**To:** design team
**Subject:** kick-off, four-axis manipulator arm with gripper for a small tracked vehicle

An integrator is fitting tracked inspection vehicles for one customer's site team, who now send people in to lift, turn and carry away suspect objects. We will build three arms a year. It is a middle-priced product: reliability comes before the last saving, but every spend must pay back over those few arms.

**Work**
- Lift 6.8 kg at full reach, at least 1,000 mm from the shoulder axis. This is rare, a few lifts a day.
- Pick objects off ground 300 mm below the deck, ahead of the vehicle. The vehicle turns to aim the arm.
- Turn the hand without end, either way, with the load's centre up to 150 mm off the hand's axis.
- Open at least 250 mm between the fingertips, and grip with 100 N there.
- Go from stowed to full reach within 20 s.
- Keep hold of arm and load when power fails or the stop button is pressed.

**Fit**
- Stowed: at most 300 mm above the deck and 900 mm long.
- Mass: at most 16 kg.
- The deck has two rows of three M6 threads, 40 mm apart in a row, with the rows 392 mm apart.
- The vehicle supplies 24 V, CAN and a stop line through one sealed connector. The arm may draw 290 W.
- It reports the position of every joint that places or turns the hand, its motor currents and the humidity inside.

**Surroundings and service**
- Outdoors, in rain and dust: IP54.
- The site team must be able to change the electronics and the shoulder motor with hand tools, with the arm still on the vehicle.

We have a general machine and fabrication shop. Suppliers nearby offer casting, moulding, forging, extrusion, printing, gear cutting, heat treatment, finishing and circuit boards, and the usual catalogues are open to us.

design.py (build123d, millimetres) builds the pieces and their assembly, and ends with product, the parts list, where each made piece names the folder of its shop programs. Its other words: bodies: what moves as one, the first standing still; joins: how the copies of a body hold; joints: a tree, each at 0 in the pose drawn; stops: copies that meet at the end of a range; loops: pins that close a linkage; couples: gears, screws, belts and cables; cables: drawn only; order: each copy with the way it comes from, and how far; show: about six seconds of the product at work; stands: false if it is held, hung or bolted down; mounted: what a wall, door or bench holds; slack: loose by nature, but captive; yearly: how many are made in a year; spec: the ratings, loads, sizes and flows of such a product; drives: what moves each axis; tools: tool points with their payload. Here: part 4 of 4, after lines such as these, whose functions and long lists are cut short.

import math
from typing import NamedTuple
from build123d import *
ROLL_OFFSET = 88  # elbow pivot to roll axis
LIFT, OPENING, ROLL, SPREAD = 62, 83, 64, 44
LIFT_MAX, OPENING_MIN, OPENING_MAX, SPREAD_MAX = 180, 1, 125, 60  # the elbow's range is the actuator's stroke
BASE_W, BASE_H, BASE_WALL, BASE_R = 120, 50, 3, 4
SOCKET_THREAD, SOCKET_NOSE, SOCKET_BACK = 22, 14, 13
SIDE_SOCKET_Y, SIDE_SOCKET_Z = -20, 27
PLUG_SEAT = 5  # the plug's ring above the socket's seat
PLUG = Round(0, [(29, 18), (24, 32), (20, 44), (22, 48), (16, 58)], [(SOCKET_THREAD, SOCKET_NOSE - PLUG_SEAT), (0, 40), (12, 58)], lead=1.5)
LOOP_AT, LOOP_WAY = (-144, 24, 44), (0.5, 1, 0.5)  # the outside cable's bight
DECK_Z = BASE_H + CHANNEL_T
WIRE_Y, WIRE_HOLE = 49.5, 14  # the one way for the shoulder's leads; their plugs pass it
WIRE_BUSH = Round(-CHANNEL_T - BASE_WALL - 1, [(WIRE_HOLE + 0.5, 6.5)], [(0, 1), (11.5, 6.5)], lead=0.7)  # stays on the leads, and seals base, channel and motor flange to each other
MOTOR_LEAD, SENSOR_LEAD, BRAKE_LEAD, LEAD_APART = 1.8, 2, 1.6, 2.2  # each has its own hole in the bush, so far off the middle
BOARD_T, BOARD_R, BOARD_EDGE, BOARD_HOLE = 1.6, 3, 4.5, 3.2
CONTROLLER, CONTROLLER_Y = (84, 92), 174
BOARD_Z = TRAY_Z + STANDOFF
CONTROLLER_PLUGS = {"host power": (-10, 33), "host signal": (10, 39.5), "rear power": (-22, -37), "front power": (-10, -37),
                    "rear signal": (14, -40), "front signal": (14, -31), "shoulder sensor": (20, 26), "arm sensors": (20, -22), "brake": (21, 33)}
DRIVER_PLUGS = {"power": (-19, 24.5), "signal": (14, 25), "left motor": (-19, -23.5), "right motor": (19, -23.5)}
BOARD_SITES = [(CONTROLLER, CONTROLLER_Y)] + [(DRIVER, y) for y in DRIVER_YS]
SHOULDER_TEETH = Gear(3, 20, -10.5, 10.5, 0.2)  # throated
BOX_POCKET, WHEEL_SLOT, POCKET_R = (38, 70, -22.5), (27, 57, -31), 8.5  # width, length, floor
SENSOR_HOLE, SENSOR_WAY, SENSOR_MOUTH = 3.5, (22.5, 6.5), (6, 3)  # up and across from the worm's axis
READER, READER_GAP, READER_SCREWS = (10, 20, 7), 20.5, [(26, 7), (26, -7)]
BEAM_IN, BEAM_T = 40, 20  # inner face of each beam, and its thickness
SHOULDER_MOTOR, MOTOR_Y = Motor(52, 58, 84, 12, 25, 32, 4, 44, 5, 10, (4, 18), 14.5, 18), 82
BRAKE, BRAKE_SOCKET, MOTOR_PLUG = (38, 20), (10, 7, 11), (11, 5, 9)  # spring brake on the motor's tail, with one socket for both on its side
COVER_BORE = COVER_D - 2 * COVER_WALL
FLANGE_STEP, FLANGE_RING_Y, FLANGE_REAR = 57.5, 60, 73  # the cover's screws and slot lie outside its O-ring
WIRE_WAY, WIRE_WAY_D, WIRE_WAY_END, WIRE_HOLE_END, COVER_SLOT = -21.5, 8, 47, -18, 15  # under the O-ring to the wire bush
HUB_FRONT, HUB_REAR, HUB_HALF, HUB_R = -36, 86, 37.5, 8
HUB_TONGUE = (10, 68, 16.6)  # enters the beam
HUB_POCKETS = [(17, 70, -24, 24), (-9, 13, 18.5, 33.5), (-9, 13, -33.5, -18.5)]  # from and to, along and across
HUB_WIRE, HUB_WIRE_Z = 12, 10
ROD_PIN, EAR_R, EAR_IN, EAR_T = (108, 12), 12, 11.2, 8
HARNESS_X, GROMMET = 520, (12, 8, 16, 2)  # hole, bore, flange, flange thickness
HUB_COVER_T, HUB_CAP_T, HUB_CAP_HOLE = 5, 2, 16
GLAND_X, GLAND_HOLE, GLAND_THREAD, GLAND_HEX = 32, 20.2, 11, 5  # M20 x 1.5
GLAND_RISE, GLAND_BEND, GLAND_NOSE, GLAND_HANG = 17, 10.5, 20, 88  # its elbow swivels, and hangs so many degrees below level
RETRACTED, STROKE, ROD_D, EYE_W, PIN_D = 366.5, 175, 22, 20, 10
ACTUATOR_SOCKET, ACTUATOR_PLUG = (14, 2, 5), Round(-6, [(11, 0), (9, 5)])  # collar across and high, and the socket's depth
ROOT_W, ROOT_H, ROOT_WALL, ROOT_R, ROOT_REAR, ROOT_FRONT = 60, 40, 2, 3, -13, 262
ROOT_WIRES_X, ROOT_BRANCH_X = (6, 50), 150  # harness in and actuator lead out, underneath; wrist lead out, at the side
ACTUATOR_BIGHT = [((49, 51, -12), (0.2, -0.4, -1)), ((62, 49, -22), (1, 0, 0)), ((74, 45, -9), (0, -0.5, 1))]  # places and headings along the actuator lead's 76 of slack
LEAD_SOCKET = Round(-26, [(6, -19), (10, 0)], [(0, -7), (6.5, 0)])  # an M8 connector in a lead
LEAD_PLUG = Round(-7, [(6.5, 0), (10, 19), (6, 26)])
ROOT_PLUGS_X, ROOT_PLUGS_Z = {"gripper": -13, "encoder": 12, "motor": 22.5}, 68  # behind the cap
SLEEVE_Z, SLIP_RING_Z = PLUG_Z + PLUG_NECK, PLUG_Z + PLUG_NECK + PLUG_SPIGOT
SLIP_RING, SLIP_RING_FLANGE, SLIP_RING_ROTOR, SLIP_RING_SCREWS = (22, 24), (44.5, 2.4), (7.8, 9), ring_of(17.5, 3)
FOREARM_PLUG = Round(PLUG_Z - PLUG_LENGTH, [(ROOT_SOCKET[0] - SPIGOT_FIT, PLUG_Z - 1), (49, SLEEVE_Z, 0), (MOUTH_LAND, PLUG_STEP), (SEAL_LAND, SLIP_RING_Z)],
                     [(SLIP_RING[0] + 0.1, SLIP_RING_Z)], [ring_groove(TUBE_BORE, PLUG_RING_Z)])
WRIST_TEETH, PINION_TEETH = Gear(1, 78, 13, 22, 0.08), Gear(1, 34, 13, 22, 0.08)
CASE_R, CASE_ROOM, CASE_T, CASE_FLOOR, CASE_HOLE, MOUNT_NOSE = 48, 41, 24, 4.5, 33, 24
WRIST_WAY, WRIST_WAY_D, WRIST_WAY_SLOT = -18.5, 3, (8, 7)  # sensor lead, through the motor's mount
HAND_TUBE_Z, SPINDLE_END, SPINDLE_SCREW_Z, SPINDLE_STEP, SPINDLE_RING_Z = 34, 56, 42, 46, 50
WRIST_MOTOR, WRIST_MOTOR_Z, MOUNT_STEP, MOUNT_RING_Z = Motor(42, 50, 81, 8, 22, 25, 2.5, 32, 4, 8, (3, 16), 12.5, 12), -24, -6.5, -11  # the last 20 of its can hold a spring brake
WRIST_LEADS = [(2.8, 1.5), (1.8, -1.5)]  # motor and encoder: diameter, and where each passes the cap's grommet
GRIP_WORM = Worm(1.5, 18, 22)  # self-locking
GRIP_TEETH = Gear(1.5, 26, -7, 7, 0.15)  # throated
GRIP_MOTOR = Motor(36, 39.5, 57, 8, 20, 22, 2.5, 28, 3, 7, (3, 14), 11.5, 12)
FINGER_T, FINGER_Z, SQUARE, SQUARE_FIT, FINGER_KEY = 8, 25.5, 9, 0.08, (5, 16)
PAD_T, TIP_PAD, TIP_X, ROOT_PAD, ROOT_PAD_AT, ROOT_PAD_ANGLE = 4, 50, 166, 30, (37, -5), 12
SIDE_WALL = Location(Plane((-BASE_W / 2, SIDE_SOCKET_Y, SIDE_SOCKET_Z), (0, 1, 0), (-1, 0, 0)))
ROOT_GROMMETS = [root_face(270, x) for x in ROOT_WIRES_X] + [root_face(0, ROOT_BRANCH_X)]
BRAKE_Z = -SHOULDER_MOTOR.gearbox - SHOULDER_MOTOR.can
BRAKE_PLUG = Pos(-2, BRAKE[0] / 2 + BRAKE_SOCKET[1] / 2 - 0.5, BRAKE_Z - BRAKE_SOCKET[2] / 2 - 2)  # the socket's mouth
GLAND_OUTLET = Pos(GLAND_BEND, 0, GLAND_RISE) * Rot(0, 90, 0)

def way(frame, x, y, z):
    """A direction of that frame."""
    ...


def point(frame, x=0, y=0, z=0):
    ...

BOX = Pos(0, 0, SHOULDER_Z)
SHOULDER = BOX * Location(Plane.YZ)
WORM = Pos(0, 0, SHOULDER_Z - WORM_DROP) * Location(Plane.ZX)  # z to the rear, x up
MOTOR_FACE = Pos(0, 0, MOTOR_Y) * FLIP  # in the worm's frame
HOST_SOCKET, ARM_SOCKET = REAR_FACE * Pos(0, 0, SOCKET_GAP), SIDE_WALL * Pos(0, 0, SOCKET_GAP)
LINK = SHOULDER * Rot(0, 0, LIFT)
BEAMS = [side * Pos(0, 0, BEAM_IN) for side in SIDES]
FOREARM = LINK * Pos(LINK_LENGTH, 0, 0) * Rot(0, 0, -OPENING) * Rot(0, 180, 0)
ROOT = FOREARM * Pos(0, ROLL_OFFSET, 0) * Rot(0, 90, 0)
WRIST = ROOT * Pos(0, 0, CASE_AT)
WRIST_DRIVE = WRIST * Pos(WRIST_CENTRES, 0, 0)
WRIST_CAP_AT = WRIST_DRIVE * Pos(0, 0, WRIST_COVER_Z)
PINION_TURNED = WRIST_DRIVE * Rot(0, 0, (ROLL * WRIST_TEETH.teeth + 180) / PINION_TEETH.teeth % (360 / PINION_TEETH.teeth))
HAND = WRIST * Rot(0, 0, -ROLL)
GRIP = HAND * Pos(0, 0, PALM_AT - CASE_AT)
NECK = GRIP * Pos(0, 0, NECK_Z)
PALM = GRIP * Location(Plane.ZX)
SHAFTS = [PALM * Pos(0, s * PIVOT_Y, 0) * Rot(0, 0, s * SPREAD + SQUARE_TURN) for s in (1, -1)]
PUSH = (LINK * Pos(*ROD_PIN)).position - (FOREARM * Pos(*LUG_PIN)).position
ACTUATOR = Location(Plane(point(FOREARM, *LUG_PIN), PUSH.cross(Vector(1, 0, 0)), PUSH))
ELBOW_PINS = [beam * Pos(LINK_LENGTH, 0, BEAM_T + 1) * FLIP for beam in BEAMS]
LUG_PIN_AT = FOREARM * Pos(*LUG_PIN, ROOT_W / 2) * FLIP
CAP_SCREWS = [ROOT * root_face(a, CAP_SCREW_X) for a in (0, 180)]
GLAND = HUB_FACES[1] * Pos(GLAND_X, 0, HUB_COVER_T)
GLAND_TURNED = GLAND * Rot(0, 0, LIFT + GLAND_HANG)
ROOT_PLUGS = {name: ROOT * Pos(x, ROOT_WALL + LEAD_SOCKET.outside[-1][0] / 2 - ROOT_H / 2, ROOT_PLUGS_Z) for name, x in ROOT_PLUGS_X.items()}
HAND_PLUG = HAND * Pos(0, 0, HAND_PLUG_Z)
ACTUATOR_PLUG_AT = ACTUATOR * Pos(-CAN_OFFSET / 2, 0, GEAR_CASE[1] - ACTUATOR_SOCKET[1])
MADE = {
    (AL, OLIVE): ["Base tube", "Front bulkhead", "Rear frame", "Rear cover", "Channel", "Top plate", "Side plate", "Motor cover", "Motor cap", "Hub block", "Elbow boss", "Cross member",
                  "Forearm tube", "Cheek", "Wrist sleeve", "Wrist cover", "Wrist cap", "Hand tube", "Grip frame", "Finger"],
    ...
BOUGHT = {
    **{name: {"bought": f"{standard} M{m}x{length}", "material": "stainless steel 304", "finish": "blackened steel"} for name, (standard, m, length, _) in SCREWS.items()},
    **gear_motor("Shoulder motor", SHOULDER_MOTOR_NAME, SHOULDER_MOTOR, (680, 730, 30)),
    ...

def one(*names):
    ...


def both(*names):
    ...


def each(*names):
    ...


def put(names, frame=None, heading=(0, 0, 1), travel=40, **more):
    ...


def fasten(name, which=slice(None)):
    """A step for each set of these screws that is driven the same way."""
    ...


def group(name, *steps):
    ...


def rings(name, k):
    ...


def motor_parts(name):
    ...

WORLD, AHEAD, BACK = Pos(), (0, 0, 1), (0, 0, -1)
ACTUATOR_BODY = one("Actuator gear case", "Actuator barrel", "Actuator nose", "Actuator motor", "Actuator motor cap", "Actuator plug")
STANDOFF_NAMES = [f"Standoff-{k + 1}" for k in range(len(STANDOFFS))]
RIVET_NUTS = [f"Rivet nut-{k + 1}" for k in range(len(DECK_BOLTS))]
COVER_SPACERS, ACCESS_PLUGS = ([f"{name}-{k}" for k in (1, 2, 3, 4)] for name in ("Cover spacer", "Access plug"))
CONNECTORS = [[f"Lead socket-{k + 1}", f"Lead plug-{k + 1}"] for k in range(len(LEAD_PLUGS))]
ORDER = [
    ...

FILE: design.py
    group("gripper", put("Grip frame-1"), put(rings("Grip bearing", 1), GRIP, BACK, 60),
          put("Grip gasket-2", PALM, BACK), put("@under cover", PALM, BACK), fasten("Grip cover screw", slice(4, 8)),
          put("@finger shaft 1", PALM, travel=60), put("@finger shaft 2", PALM, travel=60),
          put("Grip worm-1", GRIP, BACK, 60, lead=math.pi * GRIP_WORM.module, at=point(GRIP)), put(rings("Grip bearing", 2), GRIP, BACK),
          put("Grip shim-1", GRIP, BACK), put("@grip motor", GRIP, BACK), put(each("Neck screw"), GRIP, travel=70), put(ACCESS_PLUGS, GRIP), put("Palm pad-1", GRIP),
          put("Grip gasket-1", PALM), put("@finger cover", PALM), fasten("Grip cover screw", slice(4)), fasten("Grease screw"), put(both("Finger O-ring"), PALM),
          put("@finger 1", PALM), put("@finger 2", PALM), put(both("Finger washer"), PALM), fasten("Finger screw"), put("Hand tube-1", GRIP, BACK, 150), fasten("Hand tube screw")),

    group("wrist case", put("Wrist case-1"), put("Wrist reader-1", WRIST), fasten("Wrist reader screw"), put(both("Lid dowel"), WRIST)),
    group("wrist mount", put("Wrist mount-1"), put("Tube O-ring-1", WRIST)),
    group("wrist motor", put(motor_parts("Wrist motor")), put("Pinion key-1", PINION_TURNED, (1, 0, 0))),
    group("wrist cover", put("Wrist cover-1"), put("Wrist cap-1", WRIST, BACK), put("Cap grommet-1", WRIST, BACK)),
    group("spindle", put("Spindle-1"), put("Wrist key-1", HAND, (1, 0, 0)), put("Wrist gear-1", HAND, BACK, 100), put("Wrist ring-1", HAND, BACK, 100), put("Tube O-ring-2", HAND)),
    group("lid", put("Wrist lid-1"), put("Wrist seal-1", WRIST), put(rings("Pinion bearing", 1), WRIST, BACK)),
    group("plug", put("Forearm plug-1"), put("Plug O-ring-1", WRIST), put(one("Slip ring", "Slip ring rotor"), WRIST), fasten("Slip ring screw")),
    group("wrist", put("Wrist sleeve-1"), put(rings("Spindle bearing", 1), WRIST, travel=70), put("Bearing spacer-1", WRIST, travel=60), put(rings("Spindle bearing", 2), WRIST),
          put("@wrist case", WRIST), fasten("Case screw"), put("@wrist mount", WRIST, BACK, 110), put("Lead sleeve-1", WRIST),
          put("@wrist motor", WRIST, BACK, 110), fasten("Wrist motor screw"),
          put("Wrist pinion-1", WRIST, travel=50), put("@wrist cover", WRIST, BACK, 170), fasten("Wrist cover screw"),
          put("@spindle", WRIST, travel=110), put("Spindle circlip-1", WRIST, BACK, 60), put("Wrist gasket-1", WRIST), put("@lid", WRIST), fasten("Lid screw"),
          put("@plug", WRIST, BACK, 70), fasten("Sleeve screw")),
    group("forearm", put("Forearm tube-1"), put(both("Cheek"), FOREARM, (0, -1, 0)), put("Elbow bush-1", FOREARM, BACK), put("Elbow bush-2", FOREARM),
          [put(f"Forearm grommet-{k}", ROOT * at, travel=6) for k, at in enumerate(ROOT_GROMMETS, 1)],
          put("@wrist", WRIST, travel=120), fasten("Plug screw"), [put(pair, path=[way(ROOT, 0, 6, 0), way(ROOT, 0, 0, -120)]) for pair in CONNECTORS[:3]],
          put("Forearm cap-1", ROOT, BACK), [put(f"Forearm cap screw-{k}", at) for k, at in enumerate(CAP_SCREWS, 1)]),
    put("@forearm", LINK, (1, 0, 0), 120), *[put(f"Elbow pin-{k}", pin, BACK, 50) for k, pin in enumerate(ELBOW_PINS, 1)],
    *[put(f"Elbow circlip-{k}", pin, travel=8) for k, pin in enumerate(ELBOW_PINS, 1)],
    put(both("Eye spacer"), FOREARM, (1, 0, 0), 50), put("Lug pin-1", LUG_PIN_AT, BACK, 80), put("Pin circlip-2", LUG_PIN_AT, travel=10),
    group("hub cover", put("Hub cover-1"), put(one("Gland nipple", "Gland elbow"), GLAND), put("Gland nut-1", GLAND, BACK)),
    put("@hub cover", BEAMS[1]), *fasten("Hub cover screw"), put("Arm plug-1", SIDE_WALL),
    put(CONNECTORS[3], WRIST, travel=60), put("@gripper", WRIST, travel=60), *fasten("Spindle screw"),
]


def via(body, frame, place, heading):
    return [body, point(frame, *place), list(Vector(way(frame, *heading)).normalized())]


def cable(d, *through, finish="black rubber"):
    return {"d": d, "finish": finish, "through": list(through)}


TO_REAR, TO_FRONT, TO_RIGHT, TO_LEFT = (0, 1, 0), (0, -1, 0), (1, 0, 0), (-1, 0, 0)
SOCKET_BACK_Y, LEAD_LEVEL = point(HOST_SOCKET, z=-SOCKET_BACK)[1], 39.5  # the leads lie below the window's top
PLUG_HEIGHT, POWER_PLUG_HEIGHT, POWER_LEAD = 8, 16.5, 2  # JST PH and VH, mated; a power lead is a flat pair, so thick
BUSH_FOOT, BUSH_BEND = DECK_Z + WIRE_BUSH.start, 56.5  # where the shoulder's leads enter the bush, and where they turn off in its hollow top


def in_base(place, heading):
    return via("base", WORLD, place, heading)


def plug(board, name, heading, across=0):
    """The end of a lead in an upright plug: board 0 is the controller, 1 the rear driver and 2 the front one."""
    x, y = (DRIVER_PLUGS if board else CONTROLLER_PLUGS)[name]
    height = POWER_PLUG_HEIGHT if "power" in name or "motor" in name else PLUG_HEIGHT
    return in_base((x + across, y + BOARD_SITES[board][1], BOARD_Z + BOARD_T + height), heading)


def terminal(body, face, motor, side, heading):
    return via(body, face, (0, side * motor.d / 3, -motor.gearbox - motor.can - 4), heading)


def to_arm_socket(start, bight_y, u, v):
    """Round by the far wall, so that the tray can be drawn out until the lead's plug is in reach."""
    x, y, z = start[1]
    wall, level = BASE_W / 2 - 10 - u / 2, SIDE_SOCKET_Z - v
    return [start, in_base((x, y + LEAD_LEVEL - z, LEAD_LEVEL), TO_REAR), in_base((wall - 14, bight_y, LEAD_LEVEL), TO_RIGHT), in_base((wall, bight_y - 15, LEAD_LEVEL - 1), (0, -1, -0.1)),
            in_base((wall, u - 2, level), TO_FRONT), in_base((wall - 18, SIDE_SOCKET_Y + u, level), TO_LEFT), via("base", ARM_SOCKET, (u, v, -SOCKET_BACK), AHEAD)]


def between_boards(start, end):
    (x0, y0, z0), (x1, y1, z1) = start[1], end[1]
    rise = min(LEAD_LEVEL - z0, (y0 - y1) / 2 - 0.5)
    return [start, in_base((x0, y0 - rise, z0 + rise), TO_FRONT), in_base((x1, y1 + rise, z1 + rise), TO_FRONT), end]


def to_motor_plug(side, along, across, way_in):
    """A lead of motor or brake rises through the wire bush, runs back under the motor, and turns up round the brake into its plug."""
    under, end = -math.sqrt((COVER_BORE / 2 - 1.05) ** 2 - across**2), MOTOR_Y - BRAKE_Z
    mouth = (MOTOR_FACE * BRAKE_PLUG * Pos(-MOTOR_PLUG[0] / 2, 0, way_in)).position
    return [in_base((side * LEAD_APART, WIRE_Y + along * LEAD_APART + 6.5, LEAD_LEVEL), TO_FRONT),
            *[in_base((side * LEAD_APART, WIRE_Y + along * LEAD_APART, z), AHEAD) for z in (BUSH_FOOT, BUSH_BEND)],
            *[via("base", WORM, place, AHEAD) for place in ((WIRE_WAY - along, side * 1.6, WIRE_Y + 8.5), (WIRE_WAY - along, side * 1.6, FLANGE_REAR - 6), (under, across, MOTOR_Y), (under, across, end - 1))],
            via("base", WORM, (under + 3, across - 8, mouth.Z), (0.4, -1, 0)), via("base", WORM, tuple(mouth), TO_RIGHT)]


def to_shoulder_motor(s):
    """Each of its two leads makes a bight over the boards."""
    start = plug(1, "left motor", AHEAD, 2 * s)
    x, y, _ = start[1]
    return [start, in_base((x, y + 7, LEAD_LEVEL), TO_REAR), in_base((x, 155, LEAD_LEVEL), TO_REAR), in_base((-9.5, 165 - 2 * s, LEAD_LEVEL), TO_RIGHT),
            in_base((-s * LEAD_APART, 155, LEAD_LEVEL), TO_FRONT), *to_motor_plug(-s, 1, -s * 0.95 + 1, s - 1)]


def up_the_arm(u, v):
    """One of the four leads from the gland through the near beam and past the elbow into the forearm, u and v off the middle of their way."""
    near, turn = BEAMS[1], 11
    return [via("link", near, (GLAND_X - 2 - u, v, BEAM_T + HUB_COVER_T + GLAND_HEX), BACK), via("link", near, (GLAND_X - 2 - u, v, BEAM_T + 1), BACK),
            via("link", near, (GLAND_X + 10.5, v, 9 - u), TO_RIGHT),
            via("link", near, (HUB_POCKETS[0][1] - 2, v, HUB_WIRE_Z - u), TO_RIGHT), via("link", near, (HUB_REAR + HUB_TONGUE[0] + 5, v, HUB_WIRE_Z - u), TO_RIGHT),
            via("link", near, (HARNESS_X - turn, v, 14.5 - u), TO_RIGHT), via("link", near, (HARNESS_X - u, v, 3.5), BACK), via("link", near, (HARNESS_X - u, v, -2), BACK),
            via("link", near, (HARNESS_X + 20, 16 + v, -28 - u), (2, 0.3, -1)),
            via("forearm", FOREARM, (ROOT_WIRES_X[0] - v, ROLL_OFFSET - ROOT_H / 2 - 4, u), TO_REAR), via("forearm", FOREARM, (ROOT_WIRES_X[0] - v, ROLL_OFFSET - ROOT_H / 2 + 5, u), TO_REAR)]


def to_connector(name):
    side = math.copysign(1, ROOT_PLUGS_X[name])
    return [via("forearm", ROOT, (ROOT_PLUGS_X[name] / 3, -5, ROOT_WIRES_X[0] + 13), (0.5 * side, 0, 1)), via("forearm", ROOT_PLUGS[name], (0, 0, LEAD_SOCKET.start), AHEAD)]


def from_connector(name):
    return via("forearm", ROOT_PLUGS[name], (0, 0, LEAD_PLUG.outside[-1][1]), AHEAD)


def to_wrist_cover(name, v):
    return [from_connector(name), via("forearm", ROOT, (10, v - 2, ROOT_BRANCH_X - 20), AHEAD), via("forearm", ROOT, (ROOT_W / 2 - 5, v, ROOT_BRANCH_X), TO_RIGHT),
            via("forearm", ROOT, (ROOT_W / 2 + 3, v, ROOT_BRANCH_X), TO_RIGHT), via("forearm", WRIST_CAP_AT, (0, v, -20), AHEAD), via("forearm", WRIST_CAP_AT, (0, v, 1), AHEAD)]


def to_wrist_motor(s):
    """The lead's two thick cores part behind the cap's grommet, one to each terminal."""
    return [via("forearm", WRIST_CAP_AT, (0, WRIST_LEADS[0][1] + 0.7 * s, 1), AHEAD), terminal("forearm", WRIST_DRIVE * Pos(0, 0, WRIST_MOTOR_Z), WRIST_MOTOR, s, (0, s, 0.2))]


def to_wrist_brake(s):
    """Two thin cores of the same lead, to the brake in the can's tail."""
    return [via("forearm", WRIST_CAP_AT, (0.9 * s, WRIST_LEADS[0][1], 1), AHEAD),
            via("forearm", WRIST_DRIVE, (10 * s, 8, WRIST_MOTOR_Z - WRIST_MOTOR.gearbox - WRIST_MOTOR.can), AHEAD)]


def to_grip_motor(s):
    """A turn of slack, which lets the gripper stand off far enough to part its connector."""
    coil = [via("hand", HAND * Rot(0, 0, 90 * k), (15 + s, 0, SPINDLE_END + 12 + 1.5 * k), (0, 1, 0.05)) for k in range(1, 6)]
    return [via("hand", HAND_PLUG, (0, s, LEAD_PLUG.outside[-1][1]), AHEAD), via("hand", HAND, (9, 4 + s, SPINDLE_END + 11), (1, 1, 0.3)), *coil,
            terminal("hand", NECK * Rot(0, 0, 45), GRIP_MOTOR, s, AHEAD)]


# Rails: 24 V (20 to 30), 15 A from the vehicle at the host socket, fused and clamped on the controller.
#   Enable line: 24 V, 0.5 A through the vehicle's stop button, fused at 1 A. It alone feeds the relay's coil, the gate drivers' enable and both brakes, so a stop
#     opens the relay, turns every bridge off, and lets the brakes close, whatever the microcontroller does.
#   Motor rail: 24 V, held to 11 A by the controller, behind the relay, which closes only once a resistor has charged the drivers' capacitors. Each driver makes its own 12 V and 5 V from it.
#   Logic rail: 5 V, 0.5 A from the controller's converter, for the microcontroller, CAN, humidity sensor and all position sensors.
# Shoulder motor, 5 A, 0.75 mm2: rear driver, left bridge, fuse 6.3 A; its brake, 0.2 A, and encoder: controller, brake and shoulder sensor plugs. All through the wire bush.
# Elbow actuator, 4 A, 0.5 mm2: front driver, left bridge, fuse 6.3 A; its potentiometer: controller, arm sensor plug. Both by loop, harness and actuator plug.
# Wrist motor, 1 A, 0.34 mm2: front driver, right bridge, fuse 2.5 A; its brake, 0.2 A, and wrist encoder: controller, arm sensor plug.
#   Motor and encoder each by loop, harness and a connector in the forearm's root; beyond the arm socket the brake's two cores lie in the motor's lead.
# Gripper motor, 1.5 A, 0.34 mm2: rear driver, right bridge, fuse 2.5 A; by loop, harness, a connector in the root, the slip ring (three ways to each pole)
#   and a connector in the spindle. It stops on the rise of its current, at the work or at the stop pins.
# The loop is a sleeve over the harness's four leads, potted in the gland and in the arm plug: here the leads begin at the gland
CABLES = [
    cable(4.5, in_base((-5, SOCKET_BACK_Y, 22), TO_FRONT), in_base((CONTROLLER_PLUGS["host power"][0], CONTROLLER_Y + CONTROLLER[1] / 2 - 4, BOARD_Z + 4.2), TO_FRONT), finish="red rubber"),
    cable(3, in_base((5, SOCKET_BACK_Y, 22), TO_FRONT), in_base((CONTROLLER_PLUGS["host signal"][0], CONTROLLER_Y + CONTROLLER[1] / 2 - 3, BOARD_Z + 4.2), TO_FRONT)),
    *[cable(POWER_LEAD, *between_boards(plug(0, f"{name} power", AHEAD), plug(k, "power", BACK)), finish="red rubber") for k, name in ((1, "rear"), (2, "front"))],
    *[cable(1.2, *between_boards(plug(0, f"{name} signal", AHEAD), plug(k, "signal", BACK)), finish="grey rubber") for k, name in ((1, "rear"), (2, "front"))],
    *[cable(MOTOR_LEAD, *to_shoulder_motor(s), finish=colour) for s, colour in ((1, "red rubber"), (-1, "black rubber"))],
    cable(BRAKE_LEAD, plug(0, "brake", AHEAD), in_base((21, 217, LEAD_LEVEL - 3), TO_REAR), in_base((12, 226, LEAD_LEVEL - 2), TO_LEFT), in_base((2, 214, LEAD_LEVEL - 2), TO_FRONT),
          in_base((-LEAD_APART, 90, LEAD_LEVEL - 2), TO_FRONT), *to_motor_plug(-1, -1, -1.9, 2), finish="blue rubber"),
    cable(SENSOR_LEAD, via("base", BOX, (15.5, READER[1] / 2, 25.5), TO_REAR), via("base", BOX, (14.5, 25, 8), BACK), via("base", BOX, (13.5, 26, -11), (-0.2, 0.2, -1)),
          via("base", WORM, (*SENSOR_WAY, BOX_POCKET[1] / 2 + 1), AHEAD), via("base", WORM, (*SENSOR_WAY, FLANGE_REAR - 4.5), AHEAD),
          via("base", WORM, (19, 12, FLANGE_REAR + 1.5), (-1, 1.4, 0)), via("base", WORM, (0, 22, FLANGE_REAR + 1.5), TO_LEFT), via("base", WORM, (-19, 7.5, FLANGE_REAR + 1.5), (-0.3, -1, 0)),
          via("base", WORM, (WIRE_WAY + 1, 1.6, FLANGE_REAR - 4.5), BACK), via("base", WORM, (WIRE_WAY + 1, 1.6, WIRE_Y + 7), BACK),
          in_base((LEAD_APART, WIRE_Y - LEAD_APART, BUSH_BEND), BACK), in_base((LEAD_APART, WIRE_Y - LEAD_APART, BUSH_FOOT), BACK), in_base((3.5, WIRE_Y + 6.5, LEAD_LEVEL - 2), TO_REAR),
          in_base((6, 80, LEAD_LEVEL), TO_REAR), in_base((6, 214, LEAD_LEVEL), TO_REAR), in_base((13, 222, LEAD_LEVEL), TO_RIGHT), in_base((20, 213, LEAD_LEVEL - 1), (0, -1, -0.2)),
          plug(0, "shoulder sensor", BACK), finish="grey rubber"),
    cable(POWER_LEAD, *to_arm_socket(plug(2, "left motor", AHEAD), 100, -4, -4)),
    cable(POWER_LEAD, *to_arm_socket(plug(2, "right motor", AHEAD), 84, 4, 4)),
    cable(POWER_LEAD, *to_arm_socket(plug(1, "right motor", AHEAD), 116, 4, -4)),
    cable(2.4, *to_arm_socket(plug(0, "arm sensors", AHEAD), 186, -4, 4), finish="grey rubber"),
    cable(12, via("base", ARM_SOCKET, (0, 0, PLUG_SEAT + PLUG.outside[-1][1]), AHEAD), in_base(LOOP_AT, LOOP_WAY), via("gland", GLAND_TURNED * GLAND_OUTLET, (0, 0, GLAND_NOSE), BACK)),
    cable(3.6, *up_the_arm(-1.5, -1.5), via("forearm", FOREARM, (sum(ROOT_WIRES_X) / 2, ROLL_OFFSET + 4, 0), TO_RIGHT),
          via("forearm", FOREARM, (ROOT_WIRES_X[1], ROLL_OFFSET - ROOT_H / 2 + 5, 0), TO_FRONT), via("forearm", FOREARM, (ROOT_WIRES_X[1], ROLL_OFFSET - ROOT_H / 2 - 4, 0), TO_FRONT),
          *[via(body, FOREARM, *at) for body, at in zip(("forearm", "forearm", "actuator"), ACTUATOR_BIGHT)],
          via("actuator", ACTUATOR_PLUG_AT, (0, 0, ACTUATOR_PLUG.start), AHEAD)),
    cable(WRIST_LEADS[0][0], *up_the_arm(-1.5, 1.5), *to_connector("motor")),
    cable(WRIST_LEADS[1][0], *up_the_arm(1.5, -1.5), *to_connector("encoder"), finish="grey rubber"),
    cable(2.8, *up_the_arm(1.5, 1.5), *to_connector("gripper")),
    cable(WRIST_LEADS[0][0], *to_wrist_cover("motor", WRIST_LEADS[0][1])),
    *[cable(1.4, *to_wrist_motor(s), finish=colour) for s, colour in ((1, "red rubber"), (-1, "black rubber"))],
    *[cable(0.8, *to_wrist_brake(s), finish="blue rubber") for s in (1, -1)],
    cable(WRIST_LEADS[1][0], *to_wrist_cover("encoder", WRIST_LEADS[1][1]), via("forearm", WRIST_CAP_AT, (-12, -1, 7.5), TO_LEFT), via("forearm", WRIST_CAP_AT, (-22, 0, 16), AHEAD),
          via("forearm", WRIST_DRIVE, (-22, 0, WRIST_MOTOR_Z - 1), AHEAD), via("forearm", WRIST_DRIVE, (WRIST_WAY, 0, WRIST_MOTOR_Z + 8), AHEAD),
          via("forearm", WRIST_DRIVE, (WRIST_WAY, 0, CASE_FLOOR - 1), AHEAD), via("forearm", WRIST, (READER_GAP + READER[0], 0, CASE_FLOOR + 5), TO_LEFT), finish="grey rubber"),

    cable(2.8, from_connector("gripper"), via("forearm", ROOT, (-18, 10, 140), AHEAD), via("forearm", WRIST, (0, 0, FOREARM_PLUG.start), AHEAD),
          via("forearm", WRIST, (0, 0, SLIP_RING_Z - SLIP_RING[1]), AHEAD)),
    *[cable(1.4, via("hand", HAND, (0, 1.5 * s, SLIP_RING_Z + SLIP_RING_FLANGE[1] + SLIP_RING_ROTOR[1]), AHEAD), via("hand", HAND_PLUG, (0, s, LEAD_SOCKET.start), AHEAD), finish=colour)
      for s, colour in ((1, "red rubber"), (-1, "black rubber"))],
    *[cable(1.4, *to_grip_motor(s), finish=colour) for s, colour in ((1, "red rubber"), (-1, "black rubber"))],
]

X_WAY = [1, 0, 0]
product = {
    "name": "Four-axis manipulator arm with gripper",
    "yearly": 3,
    "pieces": {**{name: {"folder": name.lower().replace(" ", "_"), "material": material, "finish": finish} for (material, finish), names in MADE.items() for name in names}, **BOUGHT},
    "bodies": {
        "base": one("Base tube"),
        "shoulder worm": one("Shoulder worm", "Coupling disc", "Shoulder coupling", "Shoulder motor shaft", "Drive key") + both("Worm bearing inner"),
        "link": one("Shoulder ring", "Shoulder wheel", "Cross shaft", "Cross member", "Hub cap", "Hub cover", "Gland nipple", "Gland nut", "Beam grommet", "Rod pin", "Pin circlip")
        + both("Wheel key", "Seal sleeve", "Shaft bearing inner", "Hub block", "Beam channel", "Beam plate", "Elbow boss", "Shaft end washer", "Elbow pin", "Elbow circlip")
        + each("Shaft end screw", "Pinch screw", "Cross member screw", "Hub cap screw", "Hub cover screw"),
        "gland": one("Gland elbow"),
        "actuator": ACTUATOR_BODY,
        "rod": one("Actuator rod"),
        "forearm": one("Forearm tube", "Forearm cap", "Lug pin", "Forearm plug", "Slip ring", "Wrist sleeve", "Bearing spacer", "Wrist case", "Wrist gasket", "Wrist lid", "Wrist seal",
                       "Wrist reader", "Wrist mount", "Wrist motor gearbox", "Wrist motor", "Pinion bearing outer", "Wrist cover", "Wrist cap", "Cap grommet", "Lead sleeve", "Tube O-ring",
                       "Plug O-ring")
        + ["Pin circlip-2", "Forearm grommet-3"] + sum(CONNECTORS[:3], [])
        + both("Cheek", "Elbow bush", "Eye spacer", "Forearm cap screw", "Forearm grommet", "Spindle bearing outer", "Lid dowel")
        + each("Plug screw", "Sleeve screw", "Slip ring screw", "Case screw", "Wrist reader screw", "Wrist motor screw", "Lid screw", "Wrist cover screw"),
        "pinion": one("Wrist pinion", "Wrist motor shaft", "Pinion bearing inner", "Pinion key"),
        "hand": one("Spindle", "Wrist gear", "Wrist key", "Wrist ring", "Spindle circlip", "Slip ring rotor", "Hand tube", "Grip neck", "Grip motor gearbox", "Grip motor",
                    "Grip frame", "Finger cover", "Under cover", "Palm pad", "Grip shim")
        + both("Spindle bearing inner", "Grip bearing outer", "Grip gasket", "Finger bush", "Finger O-ring") + ["Finger bush-3", "Finger bush-4", "Tube O-ring-2", "Tube O-ring-3"]
        + ACCESS_PLUGS + CONNECTORS[3] + each("Grease screw", "Spindle screw", "Hand tube screw", "Grip motor screw", "Neck screw", "Grip cover screw"),
        "grip worm": one("Grip worm", "Grip coupling", "Grip motor shaft", "Coupling key") + both("Grip bearing inner"),
        **{f"finger {k}": [f"{name}-{k}" for name in ("Finger", "Finger shaft", "Grip wheel", "Wheel circlip", "Finger key", "Tip pad", "Middle pad", "Root pad", "Stop pin",
                                                      "Finger washer", "Finger screw")] for k in (1, 2)},
    },
    "joins": [
        ["Front bulkhead-1", "Base tube-1", "weld"], ["Rear frame-1", "Base tube-1", "weld"],
        *[[name, "Tray-1", "press"] for name in STANDOFF_NAMES + both("Clinch nut")],
        *[[name, "Base tube-1", "stake"] for name in RIVET_NUTS],
        *[[name, "Grip frame-1", "press"] for name in ACCESS_PLUGS],
        ["Motor dowel-1", "Motor flange-1", "press"],
        ["Wire bush-1", "Motor flange-1", "press"], ["Wire bush-1", "Base tube-1", "press"], ["Lead sleeve-1", "Wrist mount-1", "press"], ["Wrist seal-1", "Wrist lid-1", "press"],
        ["Motor cap-1", "Motor cover-1", "glue"], ["Wrist cap-1", "Wrist cover-1", "glue"], ["Wrist ring-1", "Spindle-1", "glue"],
        ["Palm pad-1", "Grip frame-1", "glue"],  # self-adhesive: it peels off
        ["Slip ring rotor-1", "Spindle-1", "glue"],  # a dab of silicone, which gives and lets go
        *[[a, b, "glue"] for a, b in (  # these are screwed, with a film of flange sealant between them
            ("Side plate-1", "Gearbox-1"), ("Side plate-2", "Gearbox-1"), ("Motor flange-1", "Gearbox-1"), ("Slip ring-1", "Forearm plug-1"),
            ("Wrist sleeve-1", "Wrist case-1"), ("Wrist mount-1", "Wrist case-1"), ("Grip neck-1", "Grip frame-1"))],
        *[[f"{a}-{k}", b if b[-1] == "1" else f"{b}-{k}", how] for k in (1, 2) for a, b, how in (
            ("Shoulder seal", "Side plate", "press"), ("Hub block", "Beam channel", "weld"), ("Beam plate", "Beam channel", "weld"), ("Beam plate", "Hub block", "weld"),
            ("Elbow boss", "Beam channel", "weld"), ("Elbow boss", "Beam plate", "weld"), ("Cheek", "Forearm tube-1", "weld"), ("Elbow bush", "Cheek", "press"),
            ("Lid dowel", "Wrist case-1", "press"), ("Hub block", "Cross shaft-1", "clamp"), ("Stop pin", "Finger", "press"),
            ("Tip pad", "Finger", "glue"), ("Middle pad", "Finger", "glue"), ("Root pad", "Finger", "glue"))],
        *[[f"Finger bush-{k}", "Finger cover-1" if k < 3 else "Under cover-1", "press"] for k in (1, 2, 3, 4)],
    ],
    "joints": [
        {"name": "shoulder", "type": "hinge", "on": "base", "moves": "link", "at": point(SHOULDER), "axis": X_WAY, "range": [-LIFT, LIFT_MAX - LIFT]},
        {"name": "shoulder worm", "type": "hinge", "on": "base", "moves": "shoulder worm", "at": point(WORM), "axis": way(WORM, *AHEAD)},
        {"name": "gland swivel", "type": "hinge", "on": "link", "moves": "gland", "at": point(GLAND), "axis": X_WAY, "slack": True},
        {"name": "elbow", "type": "hinge", "on": "link", "moves": "forearm", "at": point(FOREARM), "axis": way(FOREARM, *AHEAD), "range": [OPENING_MIN - OPENING, OPENING_MAX - OPENING]},
        {"name": "actuator swing", "type": "hinge", "on": "forearm", "moves": "actuator", "at": point(ACTUATOR), "axis": X_WAY},
        {"name": "actuator stroke", "type": "slide", "on": "actuator", "moves": "rod", "at": point(ACTUATOR), "axis": way(ACTUATOR, *AHEAD),
         "range": [RETRACTED - PUSH.length, RETRACTED + STROKE - PUSH.length]},
        {"name": "wrist", "type": "hinge", "on": "forearm", "moves": "hand", "at": point(WRIST), "axis": way(WRIST, *AHEAD)},
        {"name": "wrist pinion", "type": "hinge", "on": "forearm", "moves": "pinion", "at": point(WRIST_DRIVE), "axis": way(WRIST, *AHEAD)},
        {"name": "gripper", "type": "hinge", "on": "hand", "moves": "finger 1", "at": point(SHAFTS[0]), "axis": way(PALM, *AHEAD), "range": [-SPREAD, SPREAD_MAX - SPREAD]},
        {"name": "second finger", "type": "hinge", "on": "hand", "moves": "finger 2", "at": point(SHAFTS[1]), "axis": way(PALM, *BACK), "range": [-SPREAD, SPREAD_MAX - SPREAD]},
        {"name": "grip worm", "type": "hinge", "on": "hand", "moves": "grip worm", "at": point(GRIP), "axis": way(GRIP, *AHEAD)},
    ],
    "stops": [
        {"joint": "shoulder", "at": -LIFT, "between": ["Hub block-1", "Stow rest-1"]},
        {"joint": "shoulder", "at": LIFT_MAX - LIFT, "between": ["Cross member-1", "Link stop-1"]},
        {"joint": "gripper", "at": SPREAD_MAX - SPREAD, "between": ["Stop pin-1", "Finger cover-1"]},
        {"joint": "second finger", "at": SPREAD_MAX - SPREAD, "between": ["Stop pin-2", "Finger cover-1"]},
    ],
    "loops": [{"between": ["rod", "link"], "at": point(LINK, *ROD_PIN), "axis": X_WAY}],
    "couples": [
        {"follows": "shoulder worm", "drive": "shoulder", "ratio": -SHOULDER_TEETH.teeth, "between": ["Shoulder worm-1", "Shoulder wheel-1"]},
        {"follows": "wrist pinion", "drive": "wrist", "ratio": -WRIST_TEETH.teeth / PINION_TEETH.teeth, "between": ["Wrist pinion-1", "Wrist gear-1"]},
        {"follows": "grip worm", "drive": "gripper", "ratio": -GRIP_TEETH.teeth, "between": ["Grip worm-1", "Grip wheel-1"]},
        {"follows": "second finger", "drive": "grip worm", "ratio": -1 / GRIP_TEETH.teeth, "between": ["Grip wheel-2", "Grip worm-1"]},
    ],
    # Flank pressure by DIN 3996, of 660 MPa allowed: shoulder wheel 570 rated and 620 at peak; a grip wheel 350 rated, and 580 with the whole motor on one finger
    "drives": [
        {"joint": "shoulder", "by": one("Shoulder motor gearbox", "Shoulder motor shaft"), "rated": 154, "peak": 185, "speed": 10.7, "brake": True},  # 18 N m x 20 at 43 %
        {"joint": "elbow", "by": one("Actuator barrel", "Actuator rod"), "rated": 80, "peak": 100, "speed": 7},
        {"joint": "wrist", "by": one("Wrist motor gearbox", "Wrist motor shaft"), "rated": 12, "peak": 18, "speed": 42, "brake": True},  # 6 N m x 78 / 34 at 88 %
        {"joint": "gripper", "by": one("Grip motor gearbox", "Grip motor shaft"), "rated": 17, "peak": 25, "speed": 13},  # 3 N m x 26 at 44 %, half to each finger
    ],
    "tools": [{"on": "Grip frame-1", "at": point(PALM, TIP_X / 2, 0, FINGER_Z + FINGER_T / 2), "payload_kg": 6.8}],
    "cables": CABLES,
    "order": ORDER,
    "show": [
        {"move": {"shoulder": 60, "gland swivel": -60, "elbow": -20, "wrist": -26, "gripper": 12}, "seconds": 1.6},
        {"move": {"gripper": -38}, "seconds": 0.9},
        {"move": {"shoulder": -10, "gland swivel": 10, "elbow": 20}, "seconds": 1.5},
        {"move": {"wrist": 154}, "seconds": 1},
        {"move": {"shoulder": 0, "gland swivel": 0, "elbow": 0, "wrist": 0, "gripper": 0}, "seconds": 1.2},
    ],
    # Base, gearboxes and motor covers are sealed; beams, hubs and the forearm's root hold only leads and sealed connectors, and have drains
    "spec": {"grams": 12000, "volts": 24, "watts": 290, "ip": 54},
    "stands": False,
    "mounted": ["Base tube-1"],
}
